**Kick-off: large milling machine for long aircraft parts**

An integrator is fitting out an aerostructures plant. It needs a large milling machine to profile, trim and drill slender aluminium and carbon-fibre parts. We will build two machines a year.

**Work**
- One part up to 13 m long, cut by two spindles together, or two parts up to 4.5 m each at once.
- Parts up to 750 mm wide need the tool tilted up to 30° to any side, 150 to 300 mm above the table. Flat panels up to 1.8 m wide are cut with the tool upright.
- Parts with their fixtures stand up to 300 mm high and load the table with 2,000 kg/m².
- Each tool needs 20 kW and 24,000 rpm. Rapid moves, lengthwise and across: 30 m/min.

**Given interfaces**
- HSK-A63 tools up to 5 kg.
- Fixtures for DIN 650 T-slots, 22 mm, running across the table at 150 mm pitch.
- M20 anchor bolts in the foundation.
- 400 V three-phase, 110 kW.
- The integrator supplies the control, the chillers and light curtains for any open ends.

**Site**
- Floor space 24 × 6.5 m; machine mass up to 75 t.
- Crane loads pass 3 m above the floor.
- The aisle side stays below 1.1 m, so that operators see the cut and parts can be lifted in. Guards withstand a person leaning with 300 N at the top edge.
- Chips and conductive carbon dust are everywhere; guideways must be protected from them.
- Safety to ISO 16090-1. Every axis holds its place if power fails.

**Cost**
Works cost of €1.9 million per machine. Our mill travels 1.6 m and our plate-cutting table is 4 m long. Hired time on larger machines would break this budget.

---

**Design decisions**

1. **One long part, two spindles.** A 13 m part on a table that moves under one fixed gantry needs at least 26 m of floor; we have 24 m. Two separate machines can't share a part. So two gantries run on one fixed table. Each travels 11.4 m and their centres stay at least 3.6 m apart. Together they cover 15 m.

2. **Tilting without swinging a heavy head.** A vertical ram with a two-axis fork head carries its tilt motors on the moving end. I hang the spindle from five driven limbs under a dome instead. The fast moves then shift the spindle and its carrier, about 95 kg (estimate), and five slender screws, while the motors only swing. Five lengths give three translations and two tilts. A sixth limb would only control roll, so limb 1 gets a plain hinge that fixes the roll, which saves the cost of two motor units per machine.

3. **Limb force and stroke.**
   - The 16 N·m spindle with a 20 mm cutter pushes sideways with 16/0.010 = 1.6 kN, 310 mm below the lower joints. With the two tiers of joints 240 mm apart, the lower tier takes 1.6 × 550/240 = 3.7 kN. If one limb carries all of that at a rise of 16°, and a third of the 1 kN weight, it sees 3.7/0.96 + 1/(3 × 0.28) = 5.0 kN.
   - A 14.5 N·m hollow motor on a 16 mm lead gives 2π × 14.5 × 0.9/0.016 = 5.1 kN. That is 2% over an estimate without acceleration, so it isn't shown to be enough. Every pose's force has to be worked out before release, and above 5.1 kN the motor must grow; tilted poses are to be tested.
   - The upright tip covers 600 mm across by 400 mm high. At the low far edge limb 1 needs √(940² + 667²) = 1,153 mm between joints, and limbs 4 and 5 about 1,160 mm. The stops allow 236 to 1,170 mm.

4. **A screw too long to spin.** Up to 1.28 m of the 32 mm screw stands free behind the nut. As a spinning cantilever it would whirl near 730 rpm, yet 30 m/min needs 1,875 rpm. So a hollow motor turns the nut, and the screw slides through both. Two 7012 B bearings take the thrust.

5. **Joints without play.** Each motor swings in a gimbal ring on four preloaded 30203 taper bearings. At the spindle, limbs 2 to 5 end in a block with two crossed pins in needle bearings. Rings, blocks, forks and mounts are 42CrMo4; the joint pins are 100Cr6.

6. **Five skew seats in one shell.** A welded dome would need its five angled seats machined on a hired mill, because it measures 1,950 × 1,700 mm. I cast it in ductile iron with a wall of about 13 mm, ribs and a 25 mm flange. The seats are cored close, so grinding and a drill jig finish them.

7. **A low, stiff frame.** Two box beams, 340 mm wide and 560 mm deep, straddle the table with 330 mm beneath them. Half of the 1.6 t carriage and head (estimate) bends one beam by 8,000 × 3,520³/(48 × 210,000 × 1.37 × 10⁹) = 0.025 mm. The frame is welded S355 plate. Webs and faces are joined from halves to suit the 4 m cutting table.

8. **Driving 11.4 m.** An 80 mm ball screw of that length whirls near 120 rpm, under 5 m/min at a 40 mm lead. So each side has a rack, a 20-tooth pinion and a 30 N·m servo through a 10:1 reducer. At 30 × 10 × 0.85 = 255 N·m each pinion pushes 255/0.0424 = 6 kN. Two give about 7.2 t (estimate) an acceleration of 12/7.2 = 1.7 m/s².

9. **Driving across.** Two 40 × 40 mm ball screws, each with a 15 N·m servo, push 2.1 kN each. At 30 m/min they turn at 750 rpm; a 20 mm lead would need 1,500 rpm. With the nuts clear of the dome, 680 mm behind the carriage's middle, up to 3.03 m would stand free behind the front bearing and whirl near 745 rpm, if the nut only steadies it (36 mm root assumed). So the nuts sit 260 mm behind the middle. The front stretch is then 2.61 m at most and whirls near 745 × (3.03/2.61)² = 1,004 rpm. The rear one is 2.09 m at most; its end bearing only steadies it too, so it whirls near 745 × (3.03/2.09)² × 9.87/15.4 = 1,004 rpm. The screws of the nuts' brackets are sunk into the carriage plate under the dome, so the head must come off before a ball nut can.

10. **Table and beds for a 1.6 m mill.** The table is 42 cast-iron sections and the beds are 28, each 1.5 m long and anchored to the foundation. A self-supporting bed would add mass. The 38 mm deep T-slots leave 12 mm of the 50 mm slab. Over a 270 mm cell the table load stresses that by about 7 MPa.

11. **Chips, people and cables.** Troughs under gratings lie between table and beds. Bellows cover the ways between the gantries. The aisle guard is 970 mm high. Energy chains run behind the rear fence and on each gantry, so no line lies on the table. Each limb's cable has a slack loop for its swing.

**Making, at two machines a year**
- Sand casting: table, beds, dome. Sides are drafted and machined faces kept few.
- Flame or laser cutting and welding: frame and carriage. Screw holes are drilled after welding, so that shrinkage doesn't move them. Y rail seats are bright flats set by gauge.
- Turning and milling: limb pieces, all within small machines.
- Laser cutting and bending: covers, guards, cabinets. No press tools.
- Bought: guides, racks, screws, bearings, motors, reducers, brakes, encoders, spindles, chains, bellows, drives, coolers.

**Assembly and service**
1. Anchor table and beds; fit rails, racks, scales and blocks; lay the troughs. Stand up the rear fence, because the gantries' cable ducts reach over it.
2. Lower each welded frame onto its blocks. Fit the Y drives, slide the X drives in from the sides, then fit the X chain, covers, duct and cabinet.
3. Build the limbs on a bench. Bolt them into the dome, offer up the spindle, wind each screw into its own fork and pin it.
4. Screw the carriage plate to its blocks and the ball nuts' brackets. Lower the head onto its two dowels and fix it with twenty M16 screws. For repair it lifts off the same way, once its lines and the cable bridge over its edge are off.
5. Fit the Y chains, cables, aisle guard, bellows and end walls; prove the brakes and calibrate.

**Check against the brief**
The model that follows still lacks the extra module for lifting in 13 m parts, the cabinets' seals, the scanners at the aisle, the longer outer bellows, the Y rails' covers, and the curtains and covers that must catch a broken tool. All of them hold up its release.
- 13 m part: met; 15.0 m upright, 14.4 m at 30° tilt.
- Two 4.5 m parts: met; 5.08 m each at full tilt.
- 750 mm wide at 30°: travel gives 880 mm, centred 75 mm behind the table's middle. Contact between limbs over all heights is to be tested. We give the integrator's control the carrier's top as its tilt centre, because tilting about the lower joints comes near a dead point.
- 1.8 m panels: met, 2.1 m.
- 300 mm high work: met, 330 mm under the beams.
- 2,000 kg/m²: met, by the 7 MPa above; even the weakest grey iron, EN-GJL-100, bears 100 MPa.
- 20 kW, 24,000 rpm: met by the bought spindle's rating.
- 30 m/min: met lengthwise and across. The X servos then turn at 10 × 30/(π × 0.0849) = 1,125 of their 2,000 rpm, and the Y screws at 750 rpm, 75% of their estimated whirling speed.
- HSK-A63, 5 kg tools, T-slots, M20 anchors: met.
- 400 V, 110 kW: met. The two 55 kW infeeds are to be set to 54 kW each, since coolers and 24 V supplies take about 2 kW.
- Floor: met, 21.3 × 5.84 m of 24 × 6.5 m. Mass: met, 67 t of 75 t by estimate.
- 3 m crane height: met. No limb screw can rise above 890 + 248 + (1,540 − 236) = 2,442 mm.
- Lifting parts in: missed at 13 m. With the gantries at their ends, 15.0 − 2 × 1.69 = 11.6 m is free between them. One more 1.5 m module of table and beds would open 13.1 m, on 22.8 m of floor; that change has to be worked out.
- Aisle side: missed in part. The guard at 970 mm and the gantries' front covers at 1,043 mm meet it, but limbs 1 to 3 don't. With the carriage fully forward and the tool high, limb 1's screw ends about 1.8 m up and only 0.24 m behind the guard's face. The risk assessment must cover this, and scanners must stop the machine before anyone in the aisle can reach in; how far back that keeps operators follows from the stopping time. Will the buyer accept limbs above 1.1 m?
- 300 N lean: post and foot hold it. At the 1.05 m rear fence, 315 N·m stresses the post by 15 MPa and the foot, over half its width, by 138 MPa, of 235 MPa; the end walls, each on one post, and the floor anchors' pull are to be tested on site.
- Protected guideways: missed in part. The outer bellows stay parked at the end walls and the Y rails have no covers, so the Y rails and the ways outboard of the gantries rely on the blocks' wipers. The outer bellows must be lengthened and fixed to the gantries, and the Y rails need covers; their folded length may cost travel and has to be worked out.
- Carbon dust in the cabinets: not kept out yet. The brush entries in their floors don't seal; sealed glands and a door gasket must be added.
- ISO 16090-1: missed so far, and the rest is to be tested. The low guard won't stop everything a broken tool throws, so each gantry needs curtains under its beams that give way to the work, and covers over its opening before and behind the carriage. Their material and mounting have to be worked out, and all proven to catch a tool that breaks at 24,000 rpm, at some cost to the view. The integrator's risk assessment must set the keep-out distance for what still escapes.
- Holding without power: met by nine brakes per station. A limb's 16 N·m brake holds about 6 kN, against some 1.2 kN of hanging weight.
- €1.9 million: not costed; release needs a priced parts list. Five limbs instead of six, castings sized for our mill, the ground dome and bent sheet serve it.
- Trade-off: the X blocks seat on rolled plate, because the frame is too large to mill. Their alignment is to be tested, and a way to true the seats, with shims or cast resin, settled first.

design.py (build123d, millimetres) builds the pieces and their assembly, and ends with product, the parts list, where each made piece names the folder of its shop programs. Part 1 of 4:

FILE: design.py
"""Twin-gantry hybrid milling robot: two gantries (X), each with a carriage (Y) and a five-limb parallel head under a ribbed dome."""

import functools
from collections import defaultdict, namedtuple
from math import atan2, cos, degrees, hypot, pi, radians, sin, sqrt, tan

from build123d import *


UP, DOWN, RIGHT, LEFT, REAR, FRONT = (0, 0, 1), (0, 0, -1), (1, 0, 0), (-1, 0, 0), (0, 1, 0), (0, -1, 0)
BOTH = (-1, 1)
PITCH = {3: 0.5, 4: 0.7, 5: 0.8, 6: 1, 8: 1.25, 10: 1.5, 12: 1.75, 14: 2, 16: 2, 20: 2.5}
CLEAR = {3: 3.4, 4: 4.5, 5: 5.5, 6: 6.6, 8: 9, 10: 11, 12: 13.5, 14: 15.5, 16: 17.5, 20: 22}  # ISO 273 medium
CAP_HEAD = {3: (5.5, 2.5), 4: (7, 3), 5: (8.5, 4), 6: (10, 5), 8: (13, 6), 10: (16, 8), 12: (18, 10), 14: (21, 12), 16: (24, 14), 20: (30, 17)}  # ISO 4762 head, key
# Screws are grade 12.9. On gantries and heads they, the trunnions and the screw stops are set with thread locker.
FINE = 1.5  # pitch of the fine threads
SLIP, SEATED, TIGHT, PRESS = 0.04, 0.02, 0.03, 0.06  # play of a pilot; interference of a bearing in its N6 seat, of a dowel, and of a ground pin or hub that carries load
POINT = 0.3  # a 118 degree drill's point, in diameters

Bore = namedtuple("Bore", "at way d depth kind blind pitch")


def holes(spots, way, d, depth, kind="drilled", blind=False, pitch=None):
    """Holes that start at spots: drilled, reamed or tapped; or, with a flat floor, sunk or bored."""
    return [Bore(tuple(at), tuple(way), d, depth, kind, blind, pitch or PITCH.get(d)) for at in spots]


def polar(r, angle, z=0):
    return (r * cos(radians(angle)), r * sin(radians(angle)), z)


def circle_of(count, across, z=0, start=0):
    return [polar(across / 2, start + 360 * k / count, z) for k in range(count)]


def grid(xs, ys, zs):
    return [(x, y, z) for x in xs for y in ys for z in zs]


def pair(half, about=0):
    return (about - half, about + half)


def row(count, pitch, about=0):
    return [about + pitch * (k - (count - 1) / 2) for k in range(count)]


def radial(angles, r, z, *size, **words):
    return [b for a in angles for b in holes([polar(r, a, z)], polar(-1, a), *size, **words)]


def beside(line, by):
    """An open line, shifted to its left."""
    ways = [(Vector(b) - Vector(a)).normalized() for a, b in zip(line, line[1:])]
    lefts = [Vector(-w.Y, w.X) for w in ways[:1] + ways + ways[-1:]]
    return [tuple(Vector(p) + (a + b) * (by / (1 + a.dot(b))))[:2] for p, a, b in zip(line, lefts, lefts[1:])]


# ---------------------------------------------------------------- pose
SIDES = {"left": -1, "right": 1}
GANTRY_X = {"left": -4250, "right": 3160}
CARRIAGE_Y = {"left": -590, "right": -490}
SPINDLE_AT = {"left": (190, 230, 625), "right": (160, 260, 600)}  # middle of the lower tier of joints, from the dome's axis and the floor
SPINDLE_TILT = {"left": -15, "right": -15}  # about x

# ---------------------------------------------------------------- head: sizes
CARRIAGE_TOP = 890
TIER, JOINT_R = 240, 165  # lower joints: distance of the two tiers, and from the tool axis
# Limbs 1 to 5: bearing round the dome, radius and height of the gimbal over the carriage; bearing and tier on the spindle
LIMBS = [(-90, 805, 197, (-90, 0)), (-135, 727, 248, (-160, TIER)), (-45, 727, 248, (-20, TIER)), (150, 805, 197, (155, 0)), (30, 805, 197, (25, 0))]
# The upright tool's tip covers 600 across by 400 high, and the tool tilts 30 degrees all round. The controller keeps it within these, and X and Y bring it to the work.
SWING_Y = 75  # the spindle tilts about its carrier's top, held this far behind the dome's axis, which keeps the limbs off their dead point
SEAT_RISE = 40  # of the gimbal seats' axes over the horizontal
SEAT_R, SEAT_FACE, SEAT_FLANGE, SEAT_WALL_R, SEAT_BORE_R, SEAT_SPIGOT_R, SEAT_TOP = 155, -40, 16, 132, 110, 120, 24
SEAT_SCREWS = circle_of(8, 288, SEAT_FACE + SEAT_FLANGE, 22.5)
SEAT_DOWELS = circle_of(1, 288, SEAT_FACE + SEAT_FLANGE, 90)
SEAT_PAD_R = 130
SEAT = [(SEAT_BORE_R, SEAT_FACE - 5, 1), (SEAT_SPIGOT_R - SLIP / 2, SEAT_FACE - 5, 1), (SEAT_SPIGOT_R - SLIP / 2, SEAT_FACE), (SEAT_R, SEAT_FACE, 1), (SEAT_R, SEAT_FACE + SEAT_FLANGE, 2),
        (SEAT_WALL_R, SEAT_FACE + SEAT_FLANGE), (SEAT_WALL_R, SEAT_TOP, 4), (SEAT_BORE_R, SEAT_TOP, 8)]  # turned sections are (radius, z, chamfer)
SEAT_HOLES = (holes(SEAT_SCREWS, DOWN, CLEAR[8], SEAT_FLANGE) + holes(SEAT_DOWELS, DOWN, 8, SEAT_FLANGE, "reamed")
              + radial((0, 180), SEAT_WALL_R, 0, 36, SEAT_WALL_R - SEAT_PAD_R, "sunk") + radial((0, 180), SEAT_PAD_R, 0, 24, 21, "tapped", pitch=FINE))
RING_R, RING_BORE_R, RING_W, RING_FLOOR, RING_CHAMFER = 105, 84, 50, 88, 6  # the ring's outside is a ball's zone
TAPER = (17, 40, 13.25)  # taper roller bearing 30203, drawn without its sealing discs
SHIM = (25, 35, 0.5)  # DIN 988, chosen to preload the outer bearings; the inner trunnions preload theirs by their threads
RING_HOLES = radial((0, 90, 180, 270), RING_R, 0, TAPER[1] - SEATED, RING_R - RING_FLOOR, "bored") + radial((0, 90, 180, 270), RING_FLOOR, 0, 34, 7, "sunk")
CONE_BACK = RING_FLOOR + TAPER[2]
JOURNAL_R = TAPER[0] / 2 - 0.005
HOUSING_R, HOUSING_END, FLANGE_R, FLANGE_Z, FLANGE_T = 56, -48, 67, 86, 12
COLLAR_R, COLLAR_HALF, HOUSING_PAD_R, PILOT_FLOOR = 78, 16, 76, 62  # the collar carries the inner trunnions close to their bearings
TRUNNION_HEAD = SEAT_PAD_R + SHIM[2]
OUTER_TRUNNION = [(0, RING_FLOOR + 1), (JOURNAL_R, RING_FLOOR + 1, 0.8), (JOURNAL_R, CONE_BACK), (10.8, CONE_BACK), (10.8, 109.8), (12, 111), (12, SEAT_PAD_R - 3), (10.8, SEAT_PAD_R - 3),
                  (10.8, TRUNNION_HEAD), (16, TRUNNION_HEAD), (16, SEAT_PAD_R + 10, 1), (0, SEAT_PAD_R + 10)]
INNER_TRUNNION = [(0, 44), (6, 44, 1.2), (6, PILOT_FLOOR - 2), (4.7, PILOT_FLOOR - 2), (4.7, PILOT_FLOOR + 1), (JOURNAL_R, PILOT_FLOOR + 1, 0.5), (JOURNAL_R, CONE_BACK), (11.5, CONE_BACK),
                  (11.5, CONE_BACK + 5, 1), (0, CONE_BACK + 5)]
SOCKET, STOP_SOCKET = (8, 7), (8, 5)  # hexagon sockets of trunnions and screw stops: across flats, depth
THRUST, THRUST_Z = (60, 95, 18), 18  # back-to-back angular contact bearings 7012 B
THRUST_SEAT_R = (THRUST[1] - SEATED) / 2
SPACER_R = (30.05, 35)  # between the inner rings; ground to the width of its housing's shoulder, so that the tight lock nut gives the pair its matched preload
SPACER = [(SPACER_R[0], -THRUST_Z, 0.5), (SPACER_R[1], -THRUST_Z, 0.5), (SPACER_R[1], THRUST_Z, 0.5), (SPACER_R[0], THRUST_Z, 0.5)]
HOUSING = [(THRUST_SEAT_R, HOUSING_END, 1), (HOUSING_R, HOUSING_END, 2), (HOUSING_R, -COLLAR_HALF), (COLLAR_R, -COLLAR_HALF, 1), (COLLAR_R, COLLAR_HALF), (HOUSING_R, COLLAR_HALF),
           (HOUSING_R, FLANGE_Z - FLANGE_T), (FLANGE_R, FLANGE_Z - FLANGE_T), (FLANGE_R, FLANGE_Z, 1), (THRUST_SEAT_R, FLANGE_Z, 1), (THRUST_SEAT_R, THRUST_Z), (41, THRUST_Z), (41, -THRUST_Z),
           (THRUST_SEAT_R, -THRUST_Z)]
MOTOR_PCD, MOTOR_SCREWS = 121, 6
HOUSING_HOLES = (holes(circle_of(MOTOR_SCREWS, MOTOR_PCD, FLANGE_Z), DOWN, 6, FLANGE_T, "tapped") + radial((90, 270), COLLAR_R, 0, 20, COLLAR_R - HOUSING_PAD_R, "sunk")
                 + radial((90, 270), HOUSING_PAD_R, 0, TAPER[0], HOUSING_PAD_R - PILOT_FLOOR, "bored") + radial((90, 270), PILOT_FLOOR, 0, 12, 22, "tapped"))
SCREW_D, SCREW_LEAD, SCREW_END = 32, 16, 1530  # ball screw; its end is measured from the lower joint
NUT_D, NUT_FLANGE_D, NUT_FLANGE_T, NUT_Z, NUT_LONG, NUT_PCD = 50, 80, 12, -58, 68, 65  # DIN 69051 flanged nut, hole pattern 1
NUT_SCREWS = [polar(NUT_PCD / 2, a)[:2] for s in BOTH for a in row(3, 45, 90 * s)]
ROTOR_Z, REAR_BEARING_Z, BRAKE_Z, ENCODER_Z, MOTOR_END = (68, 200), 216, (228, 265), (276, 296), 300  # the stack inside the motor
REAR_BEARING, REAR_FLOAT = (45, 68, 12), 0.3  # 6909; its outer ring slides as the housing warms
SHAFT_BORE_R, SHAFT_PITCH, ROTOR_BORE, BRAKE_BORE, ENCODER_BORE = 17.5, 2, 50, 44, 42
SHAFT = [(NUT_D / 2, NUT_Z, 0.8), (NUT_FLANGE_D / 2, NUT_Z, 1), (NUT_FLANGE_D / 2, -39, 0.5), (36, -39), (36, -36), (30.005, -36), (30.005, 32), (28.5, 32), (28.5, 36), (30, 36), (30, 48, 1.5), (28, 48),
         (28, ROTOR_Z[0]), (ROTOR_BORE / 2 - SLIP / 2, ROTOR_Z[0]), (ROTOR_BORE / 2 - SLIP / 2, REAR_BEARING_Z, 0.5), (22.51, REAR_BEARING_Z), (22.51, BRAKE_Z[0] + 2), ((BRAKE_BORE + PRESS) / 2, BRAKE_Z[0] + 2),
         ((BRAKE_BORE + PRESS) / 2, ENCODER_Z[0], 0.3), ((ENCODER_BORE - SLIP) / 2, ENCODER_Z[0]), ((ENCODER_BORE - SLIP) / 2, ENCODER_Z[1] - 2, 0.5), (SHAFT_BORE_R, ENCODER_Z[1] - 2),
         (SHAFT_BORE_R, NUT_Z + NUT_LONG + 1), (NUT_D / 2, NUT_Z + NUT_LONG + 1)]
SHAFT_HOLES = holes([(*p, NUT_Z) for p in NUT_SCREWS], UP, 8, 11, "tapped", True)
MOTOR_R, STATOR_R, CAP_PCD, BRAKE_PCD, PLUG_Z = 52, 44, 96, 77, 260
MOTOR = [(STATOR_R, FLANGE_Z - 4, 0.5), (THRUST_SEAT_R - SLIP / 2, FLANGE_Z - 4, 0.5), (THRUST_SEAT_R - SLIP / 2, FLANGE_Z), (FLANGE_R, FLANGE_Z, 1), (FLANGE_R, FLANGE_Z + 10, 1), (MOTOR_R, FLANGE_Z + 10),
         (MOTOR_R, MOTOR_END, 0.5), (STATOR_R, MOTOR_END, 0.5), (STATOR_R, ENCODER_Z[0]), (43, ENCODER_Z[0]), (43, BRAKE_Z[0]), (REAR_BEARING[1] / 2, BRAKE_Z[0], 0.5), (REAR_BEARING[1] / 2, REAR_BEARING_Z - REAR_FLOAT),
         (30, REAR_BEARING_Z - REAR_FLOAT), (30, ROTOR_Z[1] + 8), (42.5, ROTOR_Z[1] + 8), (42.5, ROTOR_Z[1]), (STATOR_R, ROTOR_Z[1])]
LEAD_WAY_R = 38.5
PLUG_TURNS = (0, 0, 0, -1, 1)  # the rear limbs' motors are bolted on one screw further round, so that their cables clear the beams
MOTOR_HOLES = (holes(circle_of(MOTOR_SCREWS, MOTOR_PCD, FLANGE_Z), UP, CLEAR[6], 10) + holes(circle_of(3, CAP_PCD, MOTOR_END, 90), DOWN, 4, 8, "tapped", True)
               + holes(circle_of(3, BRAKE_PCD, BRAKE_Z[0], 90), DOWN, 4, 10, "tapped", True) + holes([(0, -LEAD_WAY_R, BRAKE_Z[0])], DOWN, 6, 20)
               + radial((270,), MOTOR_R, PLUG_Z, 24, 2, "sunk") + radial((270,), MOTOR_R - 2, PLUG_Z, 16, 8, "tapped", pitch=FINE) + radial((270,), MOTOR_R, sum(ENCODER_Z) / 2, 4, 9, "tapped"))
CAP_END, CAP_NOSE_R, CAP_LIP, WIPER = 360, 37, 8, (SCREW_D, 42, 7)
CAP = [(WIPER[1] / 2, ENCODER_Z[1], 1), (STATOR_R - SLIP / 2, ENCODER_Z[1], 0.5), (STATOR_R - SLIP / 2, MOTOR_END), (MOTOR_R, MOTOR_END, 0.5), (MOTOR_R, MOTOR_END + 10, 0.5), (CAP_NOSE_R, MOTOR_END + 10),
       (CAP_NOSE_R, CAP_END, 6), (17, CAP_END, 0.5), (17, CAP_END - CAP_LIP), (WIPER[1] / 2, CAP_END - CAP_LIP)]
CAP_HOLES = holes(circle_of(3, CAP_PCD, MOTOR_END + 10, 90), DOWN, CLEAR[4], 10)
SCREW_STOP = [(0, -16), (6, -16, 1.2), (6, -3), (4.7, -3), (4.7, 0), (19, 0), (19, 10, 3), (0, 10)]
LIMB_BUFFER, RUBBER_GRIP = (SCREW_D - 1, 44, 60), 0.2  # the sleeve that meets the nut; oversize of the seals' jackets in their seats
# Lower joints: a pin-and-block cardan joint between fork and mount
BLOCK_R, BLOCK_HALF, JAW_HALF, MAIN_PIN_D, CROSS_PIN_D = 42, 31.5, 33, 25, 16
MAIN_WASHER, CROSS_WASHER = (26, 44, 1.5), (18, 32, 1.5)  # ISO 6525 thrust washers, chosen by thickness to fill the jaws without end play
FORK_HALF, FORK_R, FORK_THROAT, FORK_END = 50, 22, 56, 106
FORK = [(JAW_HALF, -FORK_R), (FORK_HALF, -FORK_R), (FORK_HALF, 68, 20), (FORK_R, 88, 12), (FORK_R, FORK_END, 2), (-FORK_R, FORK_END, 2), (-FORK_R, 88, 12), (-FORK_HALF, 68, 20), (-FORK_HALF, -FORK_R),
        (-JAW_HALF, -FORK_R), (-JAW_HALF, FORK_THROAT, 10), (JAW_HALF, FORK_THROAT, 10)]  # flat outlines are (x, y, corner radius)
MAIN_NEEDLE, CROSS_NEEDLE = (MAIN_PIN_D, 32, 16), (CROSS_PIN_D, 22, 12)  # HK2516, HK1612; the cups come oversize, take their size from the seat, and are graded to run on their pins without play
FORK_PIN_Z, CROSS_PIN_LONG = 92, 90  # the screw is tightened on its shoulder to 200 N m, and only then drilled through the fork's hole and reamed with it
FORK_HOLES = holes([(0, 0, FORK_END)], DOWN, 20, FORK_END - FORK_THROAT, "tapped", pitch=FINE) + holes([(0, FORK_R, FORK_PIN_Z)], FRONT, 6, 2 * FORK_R, "reamed")
MAIN_PIN = [(0, -FORK_HALF), (MAIN_PIN_D / 2, -FORK_HALF, 1), (MAIN_PIN_D / 2, FORK_HALF, 1), (0, FORK_HALF)]
MAIN_PIN_HOLES = holes([(MAIN_PIN_D / 2, 0, 0)], LEFT, CROSS_PIN_D + 0.5, MAIN_PIN_D)
BLOCK_HOLES = holes([(0, 0, BLOCK_HALF)], DOWN, MAIN_PIN_D - PRESS, 2 * BLOCK_HALF, "bored") + holes([(BLOCK_HALF, 0, 0)], LEFT, CROSS_PIN_D - PRESS, 2 * BLOCK_HALF, "bored")
CARRIER_R, CARRIER_FLAT, CARRIER_Z, SPINDLE_D, SPINDLE_PCD, SPINDLE_SCREWS = 100, 91, (-70, TIER + 70), 150, 176, 6
MOUNT_HALF, MOUNT_LONG, MOUNT_BASE, LUG_R, MOUNT_REACH = 47, 100, 14, 18, JOINT_R - CARRIER_FLAT
MOUNT = [(MOUNT_LONG / 2, 0), (MOUNT_LONG / 2, MOUNT_BASE), (LUG_R, MOUNT_BASE), (LUG_R, MOUNT_REACH + LUG_R, LUG_R), (-LUG_R, MOUNT_REACH + LUG_R, LUG_R), (-LUG_R, MOUNT_BASE), (-MOUNT_LONG / 2, MOUNT_BASE), (-MOUNT_LONG / 2, 0)]
FLAT_LONG, CLEVIS_FLOOR = MOUNT_LONG + 4, MOUNT_BASE + 4
MOUNT_SCREWS, MOUNT_DOWEL = grid(pair(27), pair(38), [MOUNT_BASE]), (0, 38, MOUNT_BASE)
MOUNT_HOLES = holes(MOUNT_SCREWS, DOWN, CLEAR[8], MOUNT_BASE) + holes([MOUNT_DOWEL], DOWN, 8, MOUNT_BASE, "reamed")
CARRIER = [(SPINDLE_D / 2, CARRIER_Z[0], 1), (CARRIER_R, CARRIER_Z[0], 1), (CARRIER_R, CARRIER_Z[1], 3), (70, CARRIER_Z[1]), (70, 50), (SPINDLE_D / 2, 50)]  # 150 H6 spindle seat
SPINDLE_NOSE, SPINDLE_TOP, TOOL_TIP = -165, 370, -310
LIMB_LENGTHS = (FORK_END + LIMB_BUFFER[2] + NUT_FLANGE_T - NUT_Z, SCREW_END - CAP_END)  # shortest and longest, between the joints' centres


def seat_plane(limb):
    """A gimbal's centre on the dome: z out along the seat's axis, x level."""
    angle, r, z, _ = limb
    return Plane(polar(r, angle, z), polar(1, angle + 90), polar(cos(radians(SEAT_RISE)), angle, sin(radians(SEAT_RISE))))


def mount_plane(limb):
    """A limb's flat on the spindle carrier: z out of it, x round it."""
    angle, tier = limb[3]
    return Plane(polar(CARRIER_FLAT, angle, tier), polar(1, angle + 90), polar(1, angle))


def into(plane, spots, z, *size):
    return holes([plane.from_local_coords((x, y, z)) for x, y, _ in spots], -plane.z_dir, *size)


CARRIER_HOLES = holes(circle_of(SPINDLE_SCREWS, SPINDLE_PCD, CARRIER_Z[0]), UP, 10, 18, "tapped", True)
FLAT_HOLES = [into(mount_plane(limb), MOUNT_SCREWS, 0, 8, 13, "tapped", True) + into(mount_plane(limb), [MOUNT_DOWEL], 0, 8 - 0.02, 9, "reamed", True) for limb in LIMBS]
DOME_R, DOME_HALF, DOME_FLANGE, DOME_WALL, DOME_CURVE, DOME_TOP = 975, 850, 25, 13, 1250, 440
# The dome is too large for the mill: its seats and flange are cored close and ground, where a foundry would leave 4 mm to bore
RIB_R, RIB_PROUD, BOSS_R, SEAT_RELIEF = 19, 11, SEAT_R + 4, SEAT_R + 6
# Corners of the dome's facets on its right half, from front to rear: crown, waist and foot (radius, bearing, height)
CROWN = [(378, a, 415) for a in (-90, -30, 30, 90)]
WAIST = [(750, -90, 172), (690, -45, 222), (712, 0, 240), (750, 30, 172), (712, 60, 240)]
FOOT = [(885, -90, 0), (915, -68, 0), (895, -45, 0), (865, -22, 0), (802, 0, 0), (880, 30, 0), (905, 60, 0), (905, 90, 0)]
FACETS = "T c0 c1, T c1 c2, T c2 c3, c0 w0 w1, c0 w1 c1, c1 w1 w2, c1 w2 c2, c2 w2 w3, c2 w3 w4, c2 w4 c3, w0 f0 f1, w0 f1 w1, w1 f1 f2, w1 f2 f3, w1 f3 w2, w2 f3 f4, w2 f4 w3, w3 f4 f5, w3 f5 f6, w3 f6 w4, w4 f6 f7"
RIBS = "c0 c1, c2 c3, c0 w1, c1 w2, c2 w2, c2 w4, w0 w1, w1 w2, w2 w3, w3 w4, w0 f1, w1 f1, w1 f3, w3 f4, w3 f6, w4 f7"
NODES = {"c0": 50, "c1": 50, "c2": 50, "c3": 50, "w2": 56, "w4": 56}  # bosses where the ribs meet: radius
NODE_ROUND, NODE_THREAD = 10, 12  # the crown's bosses take the lifting eyes, and the rear one a hanger from below
GUSSET, GUSSET_HALF, GUSSET_SPLAY = 20, 82, 12
DOME_SCREWS = [(s * x, y, DOME_FLANGE) for s in BOTH for x, y, _ in [*(polar(945, a) for a in (-87.5, -76, -57, -45, -33, 31, 48, 78)), (826, -190, 0), (826, 190, 0)]]
DOME_DOWELS = grid(pair(826), [-100], [DOME_FLANGE])
DOME_HOLES = (holes(DOME_SCREWS, DOWN, CLEAR[16], DOME_FLANGE) + holes(DOME_DOWELS, DOWN, 16, DOME_FLANGE, "reamed")
              + [b for limb in LIMBS for b in into(seat_plane(limb), SEAT_SCREWS, SEAT_FACE, 8, 17, "tapped", True) + into(seat_plane(limb), SEAT_DOWELS, SEAT_FACE, 8 - 0.02, 9, "reamed", True)])

# ---------------------------------------------------------------- table, beds and guards: sizes
MODULE, MODULES, SEAM = 1500, 14, 2
LENGTH, DOUBLE = MODULE * MODULES, 2 * MODULE
TABLE_WIDE, TABLE_ROWS, TABLE_TOP, TABLE_SLAB = 760, 3, 110, 50  # slab and ribs; the table is in 42 sections to suit the mill
SLOT_PITCH, SLOT, SLOT_FOOT = 150, (22, 22), (38, 16)  # DIN 650 T-slot 22: width and depth of throat and foot
SLOTS = row(MODULE // SLOT_PITCH, SLOT_PITCH)
TABLE_ANCHORS, TABLE_POCKET, CELL_PITCH, RIB = grid(pair(300), [0], [TABLE_TOP]), 24, 292, 22
TABLE_HOLES = holes([(x, y, z - TABLE_POCKET) for x, y, z in TABLE_ANCHORS], DOWN, CLEAR[20], TABLE_SLAB - TABLE_POCKET)  # for the foundation's M20 anchor bolts
BED_Y, BED_WIDE, BED_TOP, BED_DECK, BED_TAPER, BED_STEP = 2050, 800, 330, 38, 3, 6
X_RAIL_Y, X_RAIL, X_BLOCK, X_BLOCK_HOLES = (1760, 2350), (53, 44), (140, 70, 184), (95, 116)  # size 55 roller guide: rail width, height; block width, height, length; its holes
RACK_Y, RACK, SCALE_Y = 2145, (35, 39), 2092  # pitch line of the rack
PINION_D, PINION_WIDE, SPLINE = 4 * 20 / cos(radians(19.53)), 40, (8, 36, 40, 7)  # module 4, 20 teeth, helical; ISO 14 splines: count, root, tip, width
RAIL_SCREW_PITCH = 750  # rails are screwed down at every 60 mm and racks at every 125
BED_BAND = (X_RAIL_Y[0] + X_RAIL[0] / 2 - BED_Y, RACK_Y - RACK[0] - BED_Y)  # raised between the shoulders of inner rail and rack
BED_CELL, WELL_FLOOR, WEDGE_ROOM = 166, 55, 20
BED_WELLS = grid(pair(CELL_PITCH), [-(BED_CELL + RIB) / 2], [0])  # anchor wells, each over a recess for a levelling wedge
BED_ANCHOR_HOLES = holes([(x, y, WEDGE_ROOM) for x, y, _ in BED_WELLS], UP, CLEAR[20], WELL_FLOOR - WEDGE_ROOM)
END_BUFFER_X, END_BUFFER_SCREWS = 660, pair(80)
BED_HOLES = (holes(grid(pair(RAIL_SCREW_PITCH / 2), [y - BED_Y for y in X_RAIL_Y], [BED_TOP]), DOWN, 14, 27, "tapped", True)
             + holes(grid(pair(RAIL_SCREW_PITCH / 2), [RACK_Y - 21 - BED_Y], [BED_TOP]), DOWN, 10, 22, "tapped", True)
             + holes(grid(pair(END_BUFFER_X), [BED_WELLS[0][1] + y for y in END_BUFFER_SCREWS], [BED_TOP + BED_STEP]), DOWN, 16, 30, "tapped", True))
TROUGH_Y, TROUGH_WIDE, GRATING_HIGH = 1395, 504, 30  # the troughs are grouted in
GUARD_Y, GUARD_TOP, GUARD_DEEP, GUARD_SEAM, GUARD_T, GUARD_LIP = -2670, 970, 340, 8, 2.5, 30
POST, POST_WALL, FOOT_T, ARM_T = 60, 6, 12, 12
FOOT_SCREWS = grid(pair(75), [-12], [FOOT_T / 2])
POST_FOOT_HOLES = holes(FOOT_SCREWS, DOWN, 6, FOOT_T, "tapped")
REAR_Y, REAR_TOP, REAR_POST_X = 2780, 1050, 80
PANEL_SCREW_X, PANEL_SCREW_Z = 15, (150, 800)  # each side of a seam
REAR_POST_HOLES, WALL_POST_HOLES = (holes(grid(xs, [POST / 2], [z - FOOT_T for z in PANEL_SCREW_Z]), FRONT, 6, POST_WALL, "tapped") for xs in (pair(PANEL_SCREW_X), [0]))
LIP_SCREW_Z = GUARD_TOP - 18
ARM_X = (POST + ARM_T) / 2
PLEAT_DEEP, PLEAT_FRAME, PARKED_LONG, PARKED_PLEATS = 40, 10, 1280, [(1, 36)]
PLEATS = [(0.27, 86), (0.22, 20), (0.11, 36), (0.4, 28)]  # bunched and open stretches: share of the length, pleats. All 170 close to 0.9 m and open to 13.6 m
WAYS = {"rear": 1, "front": -1}
WAY_COVER = {"rear": [(1690, 420), (2480, 1020), (2690, 1020)], "front": [(1690, 420), (2380, 935), (2590, 935)]}  # outside of the bellows: distance from the middle, height
WAY_COVER_SCREWS = {"rear": [(2400, 934), (2600, 1000)], "front": [(2322, 867), (2500, 915)]}
GUIDE, GUIDE_Y = 30, {"rear": 2645, "front": 2555}  # the tubes that the bellows slide on
TUBE_WALL, FRONT_POST_LONG, REAR_POST_LONG = 3, GUARD_TOP - 10 - FOOT_T, REAR_TOP - GUIDE - FOOT_T
GUIDE_Z = {which: line[-1][1] - PLEAT_DEEP - GUIDE for which, line in WAY_COVER.items()}
FRONT_ARM = [(-GUARD_Y - GUARD_DEEP + GUARD_T, GUARD_TOP - 32), (2600, GUARD_TOP - 32, 3), (2600, GUIDE_Z["front"], 6), (2530, GUIDE_Z["front"]), (2530, GUIDE_Z["front"] - 30), (2610, 760), (2655, 760),
             (2655, GUARD_TOP - GUARD_T), (-GUARD_Y - GUARD_DEEP + GUARD_T, GUARD_TOP - GUARD_T, 4)]
FRONT_ARM_HOLES = holes([(FRONT_ARM[0][0], LIP_SCREW_Z, 0)], RIGHT, 6, 12, "tapped", True)
TRAY_Y, TRAY_WIDE, TRAY_HIGH, TRAY_Z, TRAYS = 3000, 340, 120, GUIDE_Z["rear"], 6
REAR_ARM = [(2625, TRAY_Z), (2625, TRAY_Z - 30), (2720, TRAY_Z - 70), (2850, TRAY_Z - 70), (3170, TRAY_Z - 30), (3170, TRAY_Z)]
TRAY_SCREW_Y = TRAY_Y + 150
REAR_ARM_HOLES = holes([(TRAY_SCREW_Y, TRAY_Z, 0)], FRONT, 6, 12, "tapped", True)
X_CHAIN, X_CHAIN_BEND, X_CHAIN_END = (260, 80, 185), 1500, -1440  # width, height, bend radius; bend and moving end on the gantry
X_CHAIN_FIXED = 1000  # each chain's fixed end, from the feed box
X_CHAIN_START = (GANTRY_X["right"] - GANTRY_X["left"]) / 2 - X_CHAIN_FIXED  # from each gantry back to its chain's fixed end
FEED_X = sum(GANTRY_X.values()) / 2  # where the supply comes in
DOOR_HALF, END_WALL_DEEP, END_GAP = 1130, 80, 16
END_WALL = {"rear": (REAR_Y - POST - 4 - DOOR_HALF, 1108), "front": (-GUARD_Y - DOOR_HALF, GUARD_TOP - FOOT_T)}  # width, and height over the feet
X_END, X_NEAREST = 7500, 3600  # furthest place of a gantry's middle, least distance between the two
BUMPER_STROKE = 40  # two bumpers meet, and stop the gantries before the bellows are shut

# ---------------------------------------------------------------- gantry: sizes; x points away from the other gantry
OPEN_X, OPEN_Y, FRAME_X, FRAME_Y, FRAME_TOP = 960, 2082, 1300, 2274, 1000
THICK, THIN, SKIN = 20, 12, 3  # plates of the frame, and sheet of its covers
SOLE_Z, SOLE_T, SOLE_X, SOLE_Y = BED_TOP + X_BLOCK[1], 40, (-FRAME_X, 1450), (1680, 2436)
FRAME_LOW = SOLE_Z + SOLE_T
WEB_Z = (FRAME_LOW + THICK, FRAME_TOP - THICK)
X_BLOCKS = [(s * x, y) for x, y in zip((840, 1190), X_RAIL_Y) for s in BOTH]
X_BLOCK_SCREWS = [(x + u, y + v) for x, y in X_BLOCKS for u, v, _ in grid(pair(X_BLOCK_HOLES[0] / 2), pair(X_BLOCK_HOLES[1] / 2), [0])]
PINION_Y, REDUCER_SCREWS, REDUCER_HIGH, REDUCER_RATIO = RACK_Y + PINION_D / 2, grid(pair(98), pair(45), [20]), 150, 10
SERVO_PCD, SERVO_PILOT, SERVO_SHAFT, X_SERVO_LONG, Y_SERVO_LONG = 145, 110, (24, 58), 290, 230  # 130 mm servo flange
READER_X = 1370
HOOD, HOOD_Y, HOOD_HALF, STRAP_X, STRAP_SCREW = [(186, GUARD_T), (140, GUARD_T), (140, 95), (100, 135), (-100, 135), (-140, 95), (-140, 0)], 1880, 670, (-550, -120, 120, 550), 170
SOLE_HOLES = (holes([(x, y, SOLE_T / 2) for x, y in X_BLOCK_SCREWS], DOWN, CLEAR[14], SOLE_T) + holes([(x, PINION_Y + y, SOLE_T / 2) for x, y, _ in REDUCER_SCREWS], DOWN, 12, SOLE_T, "tapped")
              + holes(grid(pair(25, READER_X), [SCALE_Y], [SOLE_T / 2]), DOWN, CLEAR[6], SOLE_T) + holes(grid(STRAP_X, [HOOD_Y + STRAP_SCREW], [SOLE_T / 2]), DOWN, 8, SOLE_T, "tapped"))
Y_RAIL_X, Y_RAIL, Y_RAIL_LONG, Y_BLOCK, Y_BLOCK_HOLES, Y_BLOCK_Y, Y_TRAVEL = 895, (45, 38), 3400, (86, 60, 154), (60, 60), 720, 750  # size 45 roller guide
CARRIAGE_X, CARRIAGE_HALF, CARRIAGE_T, CARRIAGE_BORE, SKIRT_DEEP = 945, 1060, 40, 1460, 140
CARRIAGE_LOW = CARRIAGE_TOP - CARRIAGE_T
LEDGE, LEDGE_TOP = (110, 60, 3800), CARRIAGE_LOW - Y_BLOCK[1]
LEDGE_X = OPEN_X - LEDGE[0] / 2  # the frame is too large for the mill: its rail seats are bright flats, set by gauge and drilled after welding
Y_RAIL_SCREWS = row(6, 650)  # every twelfth hole of the rail
Y_BUFFER_Y = CARRIAGE_HALF + Y_TRAVEL + 60
LEDGE_HOLES = (holes(grid([Y_RAIL_X - LEDGE_X], Y_RAIL_SCREWS, [LEDGE[1] / 2]), DOWN, 12, 22, "tapped", True)
               + holes(grid(pair(24, Y_RAIL_X - LEDGE_X), pair(Y_BUFFER_Y), [LEDGE[1] / 2]), DOWN, 12, 24, "tapped", True))
Y_SCREW_X, Y_SCREW_Z, Y_SCREW_D, Y_LEAD, Y_BEARING_Y, Y_MOTOR_Y = 780, 620, 40, 40, 1600, 1770
Y_NUT_Y, Y_NUT_SINK = 260, 17  # here a screw's longest front and rear stretches whirl at the same speed; the brackets' screws are sunk under the dome
Y_NUT_D, Y_NUT_PCD, Y_NUT_FLANGE = 70, 85, (100, 14)
Y_NUT_SCREWS = [polar(Y_NUT_PCD / 2, a)[:2] for s in BOTH for a in row(4, 30, 90 * s)]  # DIN 69051 hole pattern 2
FIXED, FIXED_PCD, FLOAT_BEARING = (25, 75, 28), 58, (25, 42, 18)  # ZKLF2575; NA4905, in which the warm screw grows
BRACKET_REACH, BRACKET_HALF, BRACKET_T, BEARING_BRACKET_T = OPEN_X - Y_SCREW_X, 106, 30, 50
BEARING_FOOT, MOTOR_FOOT = (grid([BRACKET_REACH], pair(92), rows) for rows in (pair(13), [0]))  # their screws


def bracket(half):
    """Outline of a bracket from the beam's web to a Y screw."""
    upper = [(BRACKET_REACH, BRACKET_HALF), (BRACKET_REACH - BRACKET_T, BRACKET_HALF, 2), (BRACKET_REACH - BRACKET_T, half, 9), (-half, half, 20)]
    return upper + [(x, -y, *r) for x, y, *r in upper[::-1]]


BEARING_BRACKET, MOTOR_BRACKET = bracket(48), bracket(70)
BEARING_FOOT_HOLES, MOTOR_FOOT_HOLES = (holes(foot, LEFT, CLEAR[12], BRACKET_T) for foot in (BEARING_FOOT, MOTOR_FOOT))
FIXED_SCREWS = circle_of(4, FIXED_PCD, -BEARING_BRACKET_T / 2, 45)
BEARING_BRACKET_HOLES = holes(FIXED_SCREWS, UP, 5, BEARING_BRACKET_T) + holes(FIXED_SCREWS, UP, 6, 15, "tapped", True)
MOTOR_BRACKET_HOLES = holes(circle_of(4, SERVO_PCD, BRACKET_T / 2, 45), DOWN, 8, BRACKET_T, "tapped")
NUT_BRACKET_T, NUT_BRACKET = 50, [(-58, -55, 30), (58, -55, 30), (58, CARRIAGE_LOW - Y_SCREW_Z), (-58, CARRIAGE_LOW - Y_SCREW_Z)]
NUT_BRACKET_HOLES = holes([(*p, NUT_BRACKET_T / 2) for p in Y_NUT_SCREWS], DOWN, 8, 18, "tapped", True)
NUT_BRACKET_TOP_HOLES = holes(grid(pair(32), [CARRIAGE_LOW - Y_SCREW_Z], [0]), FRONT, 16, 34, "tapped", True)
WAY_D, END_WAY_Y, MOTOR_WAY_Y, WAY_Z, END_WAY_X = 70, 2180, 1930, 840, 420  # cable ways through the frame
BRACKET_Y = (Y_BEARING_Y - BEARING_BRACKET_T / 2, Y_MOTOR_Y - BRACKET_T / 2)
WEB_SCREWS = [[(y + v, Y_SCREW_Z + z) for _, z, v in foot] for y, foot in zip(BRACKET_Y, (BEARING_FOOT, MOTOR_FOOT))]
WEB_HOLES = holes([(*p, THICK / 2) for foot in WEB_SCREWS for p in foot], DOWN, 12, THICK, "tapped")
END_PLATE_SCREWS, BUMPER_AT = [(1900, 495), (2230, 745)], (2190, 530)
FACE_HOLES = holes([(*p, THIN / 2) for p in END_PLATE_SCREWS], DOWN, 8, THIN, "tapped") + holes(grid(pair(52, BUMPER_AT[0]), [BUMPER_AT[1]], [THIN / 2]), DOWN, 12, THIN, "tapped")
WINDOWS, WINDOW, PORT = [(444, 790), (1022, 790)], (100, 90), (1497, 865)
Y_BLOCK_SCREWS = [(s * Y_RAIL_X + u, y + v, CARRIAGE_T / 2) for s in BOTH for y in pair(Y_BLOCK_Y) for u, v, _ in grid(pair(Y_BLOCK_HOLES[0] / 2), pair(Y_BLOCK_HOLES[1] / 2), [0])]
PADS = grid([-724, -448, 448, 724], [35 - CARRIAGE_HALF], [CARRIAGE_T / 2])
CARRIAGE_WAY_D, CARRIAGE_WAYS, SPARE_WAY = 110, [(470, -930), (-830, -900), (-640, 900)], (790, -900)
CARRIAGE_EARTH, FRAME_EARTH, PANEL_EARTH = (-900, -330), (-800, 2235), (400, 1150)  # earthing screws
JUNCTION_AT, ACCUMULATOR_AT, Y_SCALE_X = (-640, -905), (620, 890), 945
BRIDGE_POST_X, BRIDGE_FOOT_X = -910, -900
BRIDGE_SCREWS = grid(pair(28, BRIDGE_FOOT_X), pair(220), [CARRIAGE_T / 2])
BRIDGE_FOOT_HOLES = holes([(x - BRIDGE_FOOT_X, y, FOOT_T / 2) for x, y, _ in BRIDGE_SCREWS], DOWN, CLEAR[8], FOOT_T)
CARRIAGE_HOLES = (holes(Y_BLOCK_SCREWS, DOWN, CLEAR[10], CARRIAGE_T) + holes([(x, y, CARRIAGE_T / 2) for x, y, _ in DOME_SCREWS], DOWN, 16, CARRIAGE_T, "tapped")
                  + holes([(x, y, CARRIAGE_T / 2) for x, y, _ in DOME_DOWELS], DOWN, 16 - TIGHT, CARRIAGE_T, "reamed")
                  + holes(grid([s * Y_SCREW_X + u for s in BOTH for u in pair(32)], [Y_NUT_Y], [CARRIAGE_T / 2]), DOWN, CLEAR[16], CARRIAGE_T)
                  + holes([*BRIDGE_SCREWS, (*CARRIAGE_EARTH, CARRIAGE_T / 2)] + [(x + u, y, CARRIAGE_T / 2) for x, y in (JUNCTION_AT, ACCUMULATOR_AT) for u in pair(115)], DOWN, 8, CARRIAGE_T, "tapped")
                  + holes(grid([932], pair(25), [CARRIAGE_T / 2]), DOWN, CLEAR[6], CARRIAGE_T))
BEARER, COVER_Y, COVER_SEAM = 40, 2290, -1040
COVER_Z = FRAME_TOP + BEARER
FASCIA = [(1530, 1170), (1620, 1280), (1620, 2230), (1480, COVER_Y), (OPEN_X, COVER_Y)]  # the outer beam's cover in plan, from its step to its end
FASCIA_LOW, FASCIA_SLOPE = 460, [(1720, 460), (2190, 870)]
BEARER_X, COVER_SCREW_Y = (OPEN_X + BEARER / 2, FRAME_X - BEARER / 2), (-2150, -1250, -950, 950, 1250, 2150)
BEARER_HOLES = holes(grid([0], COVER_SCREW_Y, [BEARER / 2]), DOWN, 6, POST_WALL, "tapped")
COVER_SCREWS = {"long": [(x, y) for x in BEARER_X for y in (-950, 950, 2150)], "short": [(x, y) for x in BEARER_X for y in (-1250, -2150)]}
HATCH_SCREWS, STRIP_SCREWS = [(x, z) for x in pair(215) for z in (480, 880)], [(x, 960) for x in pair(800)]
END_FACE_HOLES = holes([(*p, THIN / 2) for p in HATCH_SCREWS + STRIP_SCREWS], DOWN, 6, THIN, "tapped")
SKID, SKID_X, SKID_Y, SKID_SCREW_Y = (100, 80, 5), 630, (2130, 2690), (2160, 2235)  # the tubes that the cabinet stands on
END_TOP_HOLES = holes(grid(pair(SKID_X), SKID_SCREW_Y, [THICK / 2]), DOWN, 12, THICK, "tapped") + holes([(*FRAME_EARTH, THICK / 2)], DOWN, 8, THICK, "tapped")
SKID_HOLES = [b for d, z in ((20, SKID[1] / 2), (CLEAR[12], SKID[2] - SKID[1] / 2)) for b in holes(grid([0], [y - SKID_Y[0] for y in SKID_SCREW_Y], [z]), DOWN, d, SKID[2])]
CABINET_X, CABINET_Y, CABINET_TOP, CABINET_LIP, ROOF_Y = 995, (2295, 2700), 1660, 45, (2272, 2782)
CABINET_FLOOR, PANEL_Y = FRAME_TOP + SKID[1], CABINET_Y[0] + 30
DOOR_RAIL, PANEL_T = (2 * (CABINET_X - CABINET_LIP), 6, 60), 6
DOOR_RAIL_Z = (CABINET_FLOOR + SKIN + DOOR_RAIL[2] / 2, CABINET_TOP - SKIN - DOOR_RAIL[2] / 2)
DOOR_RAIL_HOLES = holes(grid(row(3, 900), [DOOR_RAIL[1] / 2], [15]), FRONT, 6, DOOR_RAIL[1], "tapped")
DOOR_SCREWS = [(b.at[0], CABINET_Y[1], z - s * b.at[2]) for b in DOOR_RAIL_HOLES for z, s in zip(DOOR_RAIL_Z, BOTH)]
COOLER_AT = (2530, 1330)
COOLER_SCREW_Z = pair(215, COOLER_AT[1])
ENTRY, ENTRY_X, ENTRY_Y = (64, 320), (-862, *pair(END_WAY_X)), 2510  # slots in the cabinet's floor; the brushes that close them are left off their frames
# Inside the cabinet: each unit's place along it; width, height, depth
UNITS = {"Infeed module": ([-860], (150, 380, 220)), "Spindle drive": ([-690], (150, 380, 220)), "Axis drive": (row(5, 110, -320), (100, 380, 220)), "Control supply": ([100], (110, 160, 130)),
         "Safety contactor": ([280], (140, 160, 140))}
UNIT_Z, BOARD_X, BOARD, BOARD_SCREWS, STANDOFF = 1380, 600, (200, 100, 1.6), grid((-94, 0, 94), pair(44), [0]), 12
BOARD_HOLE, BOARD_IN, BOARD_STOP, BOARD_OUTS = 3.2, (-80, 28), (16, 28), [(x, -28) for x in row(5, 34)]  # its plugs
UNIT_SCREWS = [(x, UNIT_Z + z) for xs, (_, high, _) in UNITS.values() for x in xs for z in pair(high / 2 + 12)]
PANEL_HOLES = (holes([(*p, PANEL_T / 2) for p in [*UNIT_SCREWS, PANEL_EARTH]], DOWN, 6, PANEL_T, "tapped")
               + holes([(BOARD_X + x, UNIT_Z + y, PANEL_T / 2) for x, y, _ in BOARD_SCREWS], DOWN, 3, PANEL_T, "tapped"))
BEAM_X = (OPEN_X + FRAME_X) / 2
VALVE_PANEL_AT, VALVE_PANEL, LUBRICATOR_AT = (-1290, 1820), (360, 350, 70, 5), (-1090, 1800)
VALVE_SCREWS = [(y, z) for y in pair(150) for z in (120, 270)]
BEAM_TOP_HOLES = holes([(x + BEAM_X, y + v, THICK / 2) for x, y in ((VALVE_PANEL_AT[0] + 45, VALVE_PANEL_AT[1]), LUBRICATOR_AT) for v in pair(140)], DOWN, 8, THICK, "tapped")
BRIDGE_TOP, BRIDGE_DEEP, BRIDGE_X, BRIDGE_HALF, BRIDGE_NOSE = 1260, 180, (-1680, -1320, -790), 200, -340
BRIDGE_POST_LONG = BRIDGE_TOP - 2 * SKIN - CARRIAGE_TOP - FOOT_T
Y_CHAIN, Y_CHAIN_X, Y_CHAIN_END, Y_CHAIN_REACH = (300, 70, 245), -1495, -120, -1070  # width, height, bend radius; both ends and the bend, with the carriage in the middle
DUCT_X, CHAIN_TRAY_Y = (-1690, -FRAME_X), (-1480, -20)
DUCT_FLOOR = [(CHAIN_TRAY_Y[1], 620), (1620, 620), (2200, TRAY_Z + SKIN + 2 * X_CHAIN[1] + 3), (3170, TRAY_Z + SKIN + 2 * X_CHAIN[1] + 3)]
DUCT_LID = beside(DUCT_FLOOR, 90)
DUCT_MIDDLE, DUCT_INSIDE = sum(DUCT_X) / 2, DUCT_X[1] - DUCT_X[0] - 2 * SKIN
DUCT_ARM_Y, DUCT_SCREW_X = (-1250, -250, 250, 1500), pair(170)  # the arms under the chain's tray and the duct
DUCT_ARM = [(DUCT_X[1] - DUCT_MIDDLE, -100), (DUCT_X[1] - DUCT_MIDDLE, 0), (-185, 0), (-185, -35)]
DUCT_ARM_HOLES = holes(grid(DUCT_SCREW_X, [0], [0]), FRONT, 8, 16, "tapped", True)
TIE, TIES = (20, 10), [(100, DUCT_LID[0][1]), (1400, DUCT_LID[0][1]), (2780, DUCT_LID[-1][1])]  # flats across the duct, which its lid is screwed to
TIE_HOLES = holes(grid(DUCT_SCREW_X, [0], [TIE[1] / 2]), DOWN, 6, TIE[1], "tapped")
CHAIN_SCREWS, ANCHOR = pair(110), 20
X_ANCHORS, Y_ANCHORS = (pair((chain[0] + ANCHOR) / 2) for chain in (X_CHAIN, Y_CHAIN))  # the two cheeks at a chain's fixed end


# ---------------------------------------------------------------- sketches and features that many pieces use
def chamfered(points):
    """The corners of a turned section, with its chamfers worked out."""
    out = []
    for before, p, after in zip(points[-1:] + points[:-1], points, points[1:] + points[:1]):
        here = Vector(p[:2])
        out += [tuple(here + (Vector(q[:2]) - here).normalized() * p[2])[:2] for q in (before, after)] if len(p) > 2 else [p]
    return out


def section(points):
    """Sketch of a turned section, to revolve about Z."""
    with BuildSketch(Plane.XZ) as sketch:
        Polygon(*chamfered(points), align=None)
    return sketch.sketch


def outline(points, plane=Plane.XY):
    """Sketch of a closed outline; a third number rounds that corner."""
    corners = []
    for before, p, after in zip(points[-1:] + points[:-1], points, points[1:] + points[:1]):
        here, r = Vector(p[:2]), p[2] if len(p) > 2 else 0
        a, b = ((Vector(q[:2]) - here).normalized() for q in (before, after))
        half = radians(a.get_angle(b)) / 2
        corners.append([here + a * (r / tan(half)), here + (a + b).normalized() * (r / sin(half) - r), here + b * (r / tan(half))] if r else [here])
    with BuildSketch(plane) as sketch:
        with BuildLine():
            for corner, following in zip(corners, corners[1:] + corners[:1]):
                if len(corner) == 3:
                    ThreePointArc(*corner)
                if (following[0] - corner[-1]).length > 1e-5:
                    Line(corner[-1], following[0])
        make_face()
    return sketch.sketch


def oblong(xs, ys, r=0):
    return [(xs[0], ys[0], r), (xs[1], ys[0], r), (xs[1], ys[1], r), (xs[0], ys[1], r)]


def bent(line, t, plane=Plane.XY):
    """Section of a sheet that lies left of the line, bent at an inside radius of one thickness."""
    turns = [0, *(1 if (Vector(b) - Vector(a)).cross(Vector(c) - Vector(b)).Z > 0 else -1 for a, b, c in zip(line, line[1:], line[2:])), 0]
    radius = {0: 0, 1: 2 * t, -1: t}
    return outline([(*p, radius[k]) for p, k in zip(line, turns)] + [(*p, radius[-k]) for p, k in zip(beside(line, t), turns)][::-1], plane)


def flange(a, b, t, deep):
    """Folds a flange down from the edge a to b of a sheet whose top is z = 0 and that lies left of that edge; it stands 2 t further out."""
    way = (Vector(b) - Vector(a)).normalized()
    plane = Plane(a, (way.Y, -way.X, 0), -way)
    extrude(bent([(2 * t, -deep), (2 * t, 0), (0, 0)], t, plane), (Vector(b) - Vector(a)).length, way)


def pan(long, wide, t, deep):
    """A sheet with four flanges folded down and open corners."""
    corners = [p[:2] for p in oblong(pair(long / 2 - 2 * t), pair(wide / 2 - 2 * t))]
    extrude(outline(corners), -t)
    for a, b in zip(corners, corners[1:] + corners[:1]):
        relief = (Vector(b) - Vector(a)).normalized() * t
        flange(Vector(a) + relief, Vector(b) - relief, t, deep)


def brick(xs, ys, zs, mode=Mode.ADD):
    with Locations((sum(xs) / 2, sum(ys) / 2, sum(zs) / 2)):
        Box(abs(xs[1] - xs[0]), abs(ys[1] - ys[0]), abs(zs[1] - zs[0]), mode=mode)


def rod(at, way, d, long, mode=Mode.ADD):
    add(Solid.make_cylinder(d / 2, long, Plane(at, z_dir=way)), mode=mode)


def pilot_of(bore):
    """Diameter and full depth of the drill that goes before a tap or reamer."""
    if bore.kind == "tapped":
        return round(bore.d - bore.pitch + 0.01, 1), bore.depth + (2 * bore.pitch if bore.blind else 0)
    if bore.kind == "reamed":
        return round(bore.d) - (0.2 if bore.d < 13.2 else 0.5), bore.depth + (1 if bore.blind else 0)
    return bore.d, bore.depth


def drill(bores):
    cuts = []
    for bore in bores:
        d, deep = pilot_of(bore)
        pointed = bore.blind and bore.kind != "reamed"
        floor = [(bore.d / 2, bore.depth), (d / 2, bore.depth), (d / 2, deep), (0, deep + POINT * d)] if pointed else [(bore.d / 2, deep), (0, deep)]
        face = Face(Wire.make_polygon([(r, 0, z) for r, z in dict.fromkeys([(0, 0), (bore.d / 2, 0), *floor])]))
        cuts.append(Plane(bore.at, z_dir=bore.way) * Solid.revolve(face, 360, Axis.Z))
    add(cuts, mode=Mode.SUBTRACT)


def socket(z, across, deep, pilot=False):
    with BuildSketch(Plane.XY.offset(z)) as hexagon:
        RegularPolygon(across / 2, 6, major_radius=False)
    extrude(hexagon.sketch, -deep, mode=Mode.SUBTRACT)
    if pilot:
        drill(holes([(0, 0, z)], DOWN, across - 0.1, deep + 1, blind=True))

# ---------------------------------------------------------------- standard parts
def make_cap_screw(d, long):
    head, key = CAP_HEAD[d]
    with BuildPart() as screw:
        revolve(section([(0, -long), (d / 2, -long), (d / 2, 0), (head / 2, 0), (head / 2, d), (0, d)]))
        socket(d, key, 0.55 * d)
    return screw.part


def make_set_screw(d, long):
    with BuildPart() as screw:
        revolve(section([(0, -long), (d / 2, -long, 0.12 * d), (d / 2, 0), (0, 0)]))
        socket(0, d / 2, 0.78 * d)
    return screw.part


def make_dowel(d, long):
    with BuildPart() as pin:
        revolve(section([(0, 0), (d / 2, 0, 0.6), (d / 2, long, 0.6), (0, long)]))
    return pin.part


def make_ring(bore, across, wide):
    """The plain outside of a bought ring: a seal, a needle bearing, a magnet rotor."""
    with BuildPart() as ring:
        revolve(section([(bore / 2, 0), (across / 2, 0), (across / 2, wide), (bore / 2, wide)]))
    return ring.part


def make_grommet(hole, long):
    r = (hole + RUBBER_GRIP) / 2
    with BuildPart() as grommet:
        revolve(section([(hole / 2 - 3, -long), (r, -long, 1), (r, 0), (hole / 2 + 5, 0), (hole / 2 + 5, 3, 1), (hole / 2 - 3, 3, 2)]))
    return grommet.part


def make_inner_ring(bore, across, wide):
    return make_ring(bore, bore + 0.44 * (across - bore), wide)


def make_outer_ring(bore, across, wide):
    return make_ring(bore + 0.44 * (across - bore) + 0.06, across, wide)


# ---------------------------------------------------------------- head: pieces
def corner(name, hand=1):
    x, y, z = (0, 0, DOME_TOP) if name == "T" else polar(*{"c": CROWN, "w": WAIST, "f": FOOT}[name[0]][int(name[1])])
    return Vector(round(hand * x, 3), round(y, 3), z)


@functools.cache
def dome_body(wall=0):
    """The faceted outside of the dome, or with a wall the room under it; both run on below the flange."""
    centre = Vector(0, 0, DOME_TOP - DOME_CURVE)

    def at(name, hand):
        p = corner(name, hand)
        return p - p.normalized() * 1.3 * wall if name[0] == "f" else p + (centre - p).normalized() * 1.1 * wall

    facets = [[at(n, hand) for n in facet.split()] for facet in FACETS.split(",") for hand in BOTH] + [[at(n, 1), at("w4", 1), at("w4", -1)] for n in ("c3", "f7")]
    foot = [at(f"f{k}", 1) for k in range(len(FOOT))] + [at(f"f{k}", -1) for k in range(len(FOOT) - 2, 0, -1)]
    below = [p * 1.005 - Vector(0, 0, 200) for p in foot]
    for k in range(len(foot)):
        facets.append([foot[k - 1], foot[k], below[k], below[k - 1]])
    return Solid(Shell([Face(Wire.make_polygon(f)) for f in facets + [below]])).fix()


def dome_rib(a, b):
    """A round rib from a to b, with flanks that draw from the sand."""
    way = (b - a).normalized()
    plane = Plane(a, Vector(UP).cross(way).normalized(), way)
    flank, root = radians(8), 130
    tip = RIB_PROUD - RIB_R + RIB_R / sin(flank)
    half = (tip + root) * tan(flank)
    return Solid.extrude(outline([(-half, -root), (half, -root), (0, tip, RIB_R)], plane).face(), b - a)


def node_top(at):
    """The top of a boss lies square to the dome's radius."""
    return Plane(at, z_dir=at - Vector(0, 0, DOME_TOP - DOME_CURVE)).offset(18)


def lifting_holes():
    tops = [node_top(corner(name, hand)) for name in NODES for hand in BOTH if name[0] == "c" and (hand > 0 or corner(name).X)]
    return [bore for top in tops[:-1] for bore in holes([top.origin], -top.z_dir, NODE_THREAD, 16, "tapped", True)] + holes([tops[-1].origin], -tops[-1].z_dir, NODE_THREAD, 36, "tapped")


def dome_node(at, r):
    boss = Solid.make_cone(r + 6, r - 2, 300, Plane(node_top(at).origin - Vector(0, 0, 245))).split(node_top(at), Keep.BOTTOM)
    return boss.fillet(NODE_ROUND, boss.faces().sort_by(Axis.Z)[-1].edges())


@functools.cache
def dome_casting(stock=0):
    """The dome as cast; stock stands on the flange's underside, and on the seats' faces and bores."""
    seats = [seat_plane(limb).offset(SEAT_FACE + stock) for limb in LIMBS]
    with BuildPart() as dome:
        add(dome_body())
        add([dome_rib(*(corner(n, hand) for n in rib.split())) for rib in RIBS.split(",") for hand in BOTH] + [dome_rib(corner("w4"), corner("w4", -1))])
        add([dome_node(corner(n, hand), r) for n, r in NODES.items() for hand in BOTH if hand > 0 or corner(n).X])
        for seat, (angle, r, _, _) in zip(seats, LIMBS):
            rod(seat.origin, -seat.z_dir, 2 * BOSS_R, 125 + stock)
            upright = Plane((0, 0, 0), polar(1, angle), polar(1, angle - 90))
            lip = upright.to_local_coords(seat.from_local_coords((0, -125, -6 - stock)))
            toe = lip.X + (lip.Y - 5) * tan(radians(SEAT_RISE))
            for side in BOTH:  # two splayed gussets carry each boss down to the flange
                bearing = angle - side * GUSSET_SPLAY
                web = Plane(upright.from_local_coords((lip.X, 0, side * GUSSET_HALF)), polar(1, bearing), polar(1, bearing - 90))
                extrude(outline([(r - 80 - lip.X, 5), (toe - lip.X, 5), (0, lip.Y), (r - 80 - lip.X, lip.Y)], web), GUSSET / 2, both=True)
        with BuildSketch(Plane.XY.offset(-stock)):
            Circle(DOME_R)
            Rectangle(2 * DOME_HALF, 2 * DOME_R + 2, mode=Mode.INTERSECT)
        extrude(amount=DOME_FLANGE + stock, taper=2)
        add(dome_body(DOME_WALL), mode=Mode.SUBTRACT)
        split(bisect_by=Plane.XY.offset(-stock))
        for seat in seats:
            rod(seat.origin, -seat.z_dir, 2 * BOSS_R, 28 + stock)
            extrude(outline(oblong(pair(SEAT_RELIEF), pair(SEAT_RELIEF)), seat), 80, mode=Mode.SUBTRACT)
            rod(seat.origin, -seat.z_dir, 2 * (SEAT_SPIGOT_R - stock), 8 + stock, Mode.SUBTRACT)
            rod(seat.offset(-8 - stock).origin, -seat.z_dir, 2 * SEAT_SPIGOT_R + 6, 100, Mode.SUBTRACT)
    return dome.part


def make_dome():
    with BuildPart() as dome:
        add(dome_casting())
        drill(DOME_HOLES + lifting_holes())
    return dome.part


def make_gimbal_seat():
    with BuildPart() as seat:
        revolve(section(SEAT))
        drill(SEAT_HOLES)
    return seat.part


def make_gimbal_ring():
    with BuildPart() as ring:
        Sphere(RING_R, rotation=(0, 0, 45))
        Cylinder(RING_R + 1, RING_W, mode=Mode.INTERSECT)
        Cylinder(RING_BORE_R, RING_W, rotation=(0, 0, 45), mode=Mode.SUBTRACT)
        chamfer([e for e in ring.edges().filter_by(GeomType.CIRCLE) if abs(e.radius - RING_BORE_R) < 0.1], RING_CHAMFER)
        drill(RING_HOLES)
    return ring.part


def make_taper_ring(outer=False):
    bore, across, wide = TAPER
    r, play = (across / 2, 0.03) if outer else (bore / 2, 0)
    with BuildPart() as ring:
        revolve(section([(r, 0), (13 + play, 0), (16 + play, wide), (r, wide)]))
    return ring.part


def make_needle_cup(bore, across, wide):
    return make_ring(bore, across + TIGHT, wide)


def make_outer_trunnion():
    with BuildPart() as trunnion:
        revolve(section(OUTER_TRUNNION))
        socket(OUTER_TRUNNION[-1][1], *SOCKET, pilot=True)
    return trunnion.part


def make_inner_trunnion():
    with BuildPart() as trunnion:
        revolve(section(INNER_TRUNNION))
        socket(INNER_TRUNNION[-1][1], *SOCKET, pilot=True)
    return trunnion.part


def make_nut_housing():
    with BuildPart() as housing:
        revolve(section(HOUSING))
        drill(HOUSING_HOLES)
    return housing.part


def make_rotor_shaft():
    with BuildPart() as shaft:
        revolve(section(SHAFT))
        drill(SHAFT_HOLES)
    return shaft.part


def make_bearing_spacer():
    with BuildPart() as spacer:
        revolve(section(SPACER))
    return spacer.part


def make_motor_housing():
    with BuildPart() as housing:
        revolve(section(MOTOR))
        drill(MOTOR_HOLES)
    return housing.part


def make_motor_cap():
    with BuildPart() as cap:
        revolve(section(CAP))
        drill(CAP_HOLES)
    return cap.part


def make_screw_stop():
    with BuildPart() as stop:
        revolve(section(SCREW_STOP))
        socket(SCREW_STOP[-1][1], *STOP_SOCKET, pilot=True)
    return stop.part


def make_limb_screw():
    with BuildPart() as screw:
        revolve(section([(0, FORK_END - 36), (10, FORK_END - 36, 1), (10, FORK_END), (SCREW_D / 2, FORK_END), (SCREW_D / 2, SCREW_END), (6, SCREW_END), (6, SCREW_END - 20), (0, SCREW_END - 20)]))
        drill(holes([(0, 10, FORK_PIN_Z)], FRONT, 6, 20))
    return screw.part
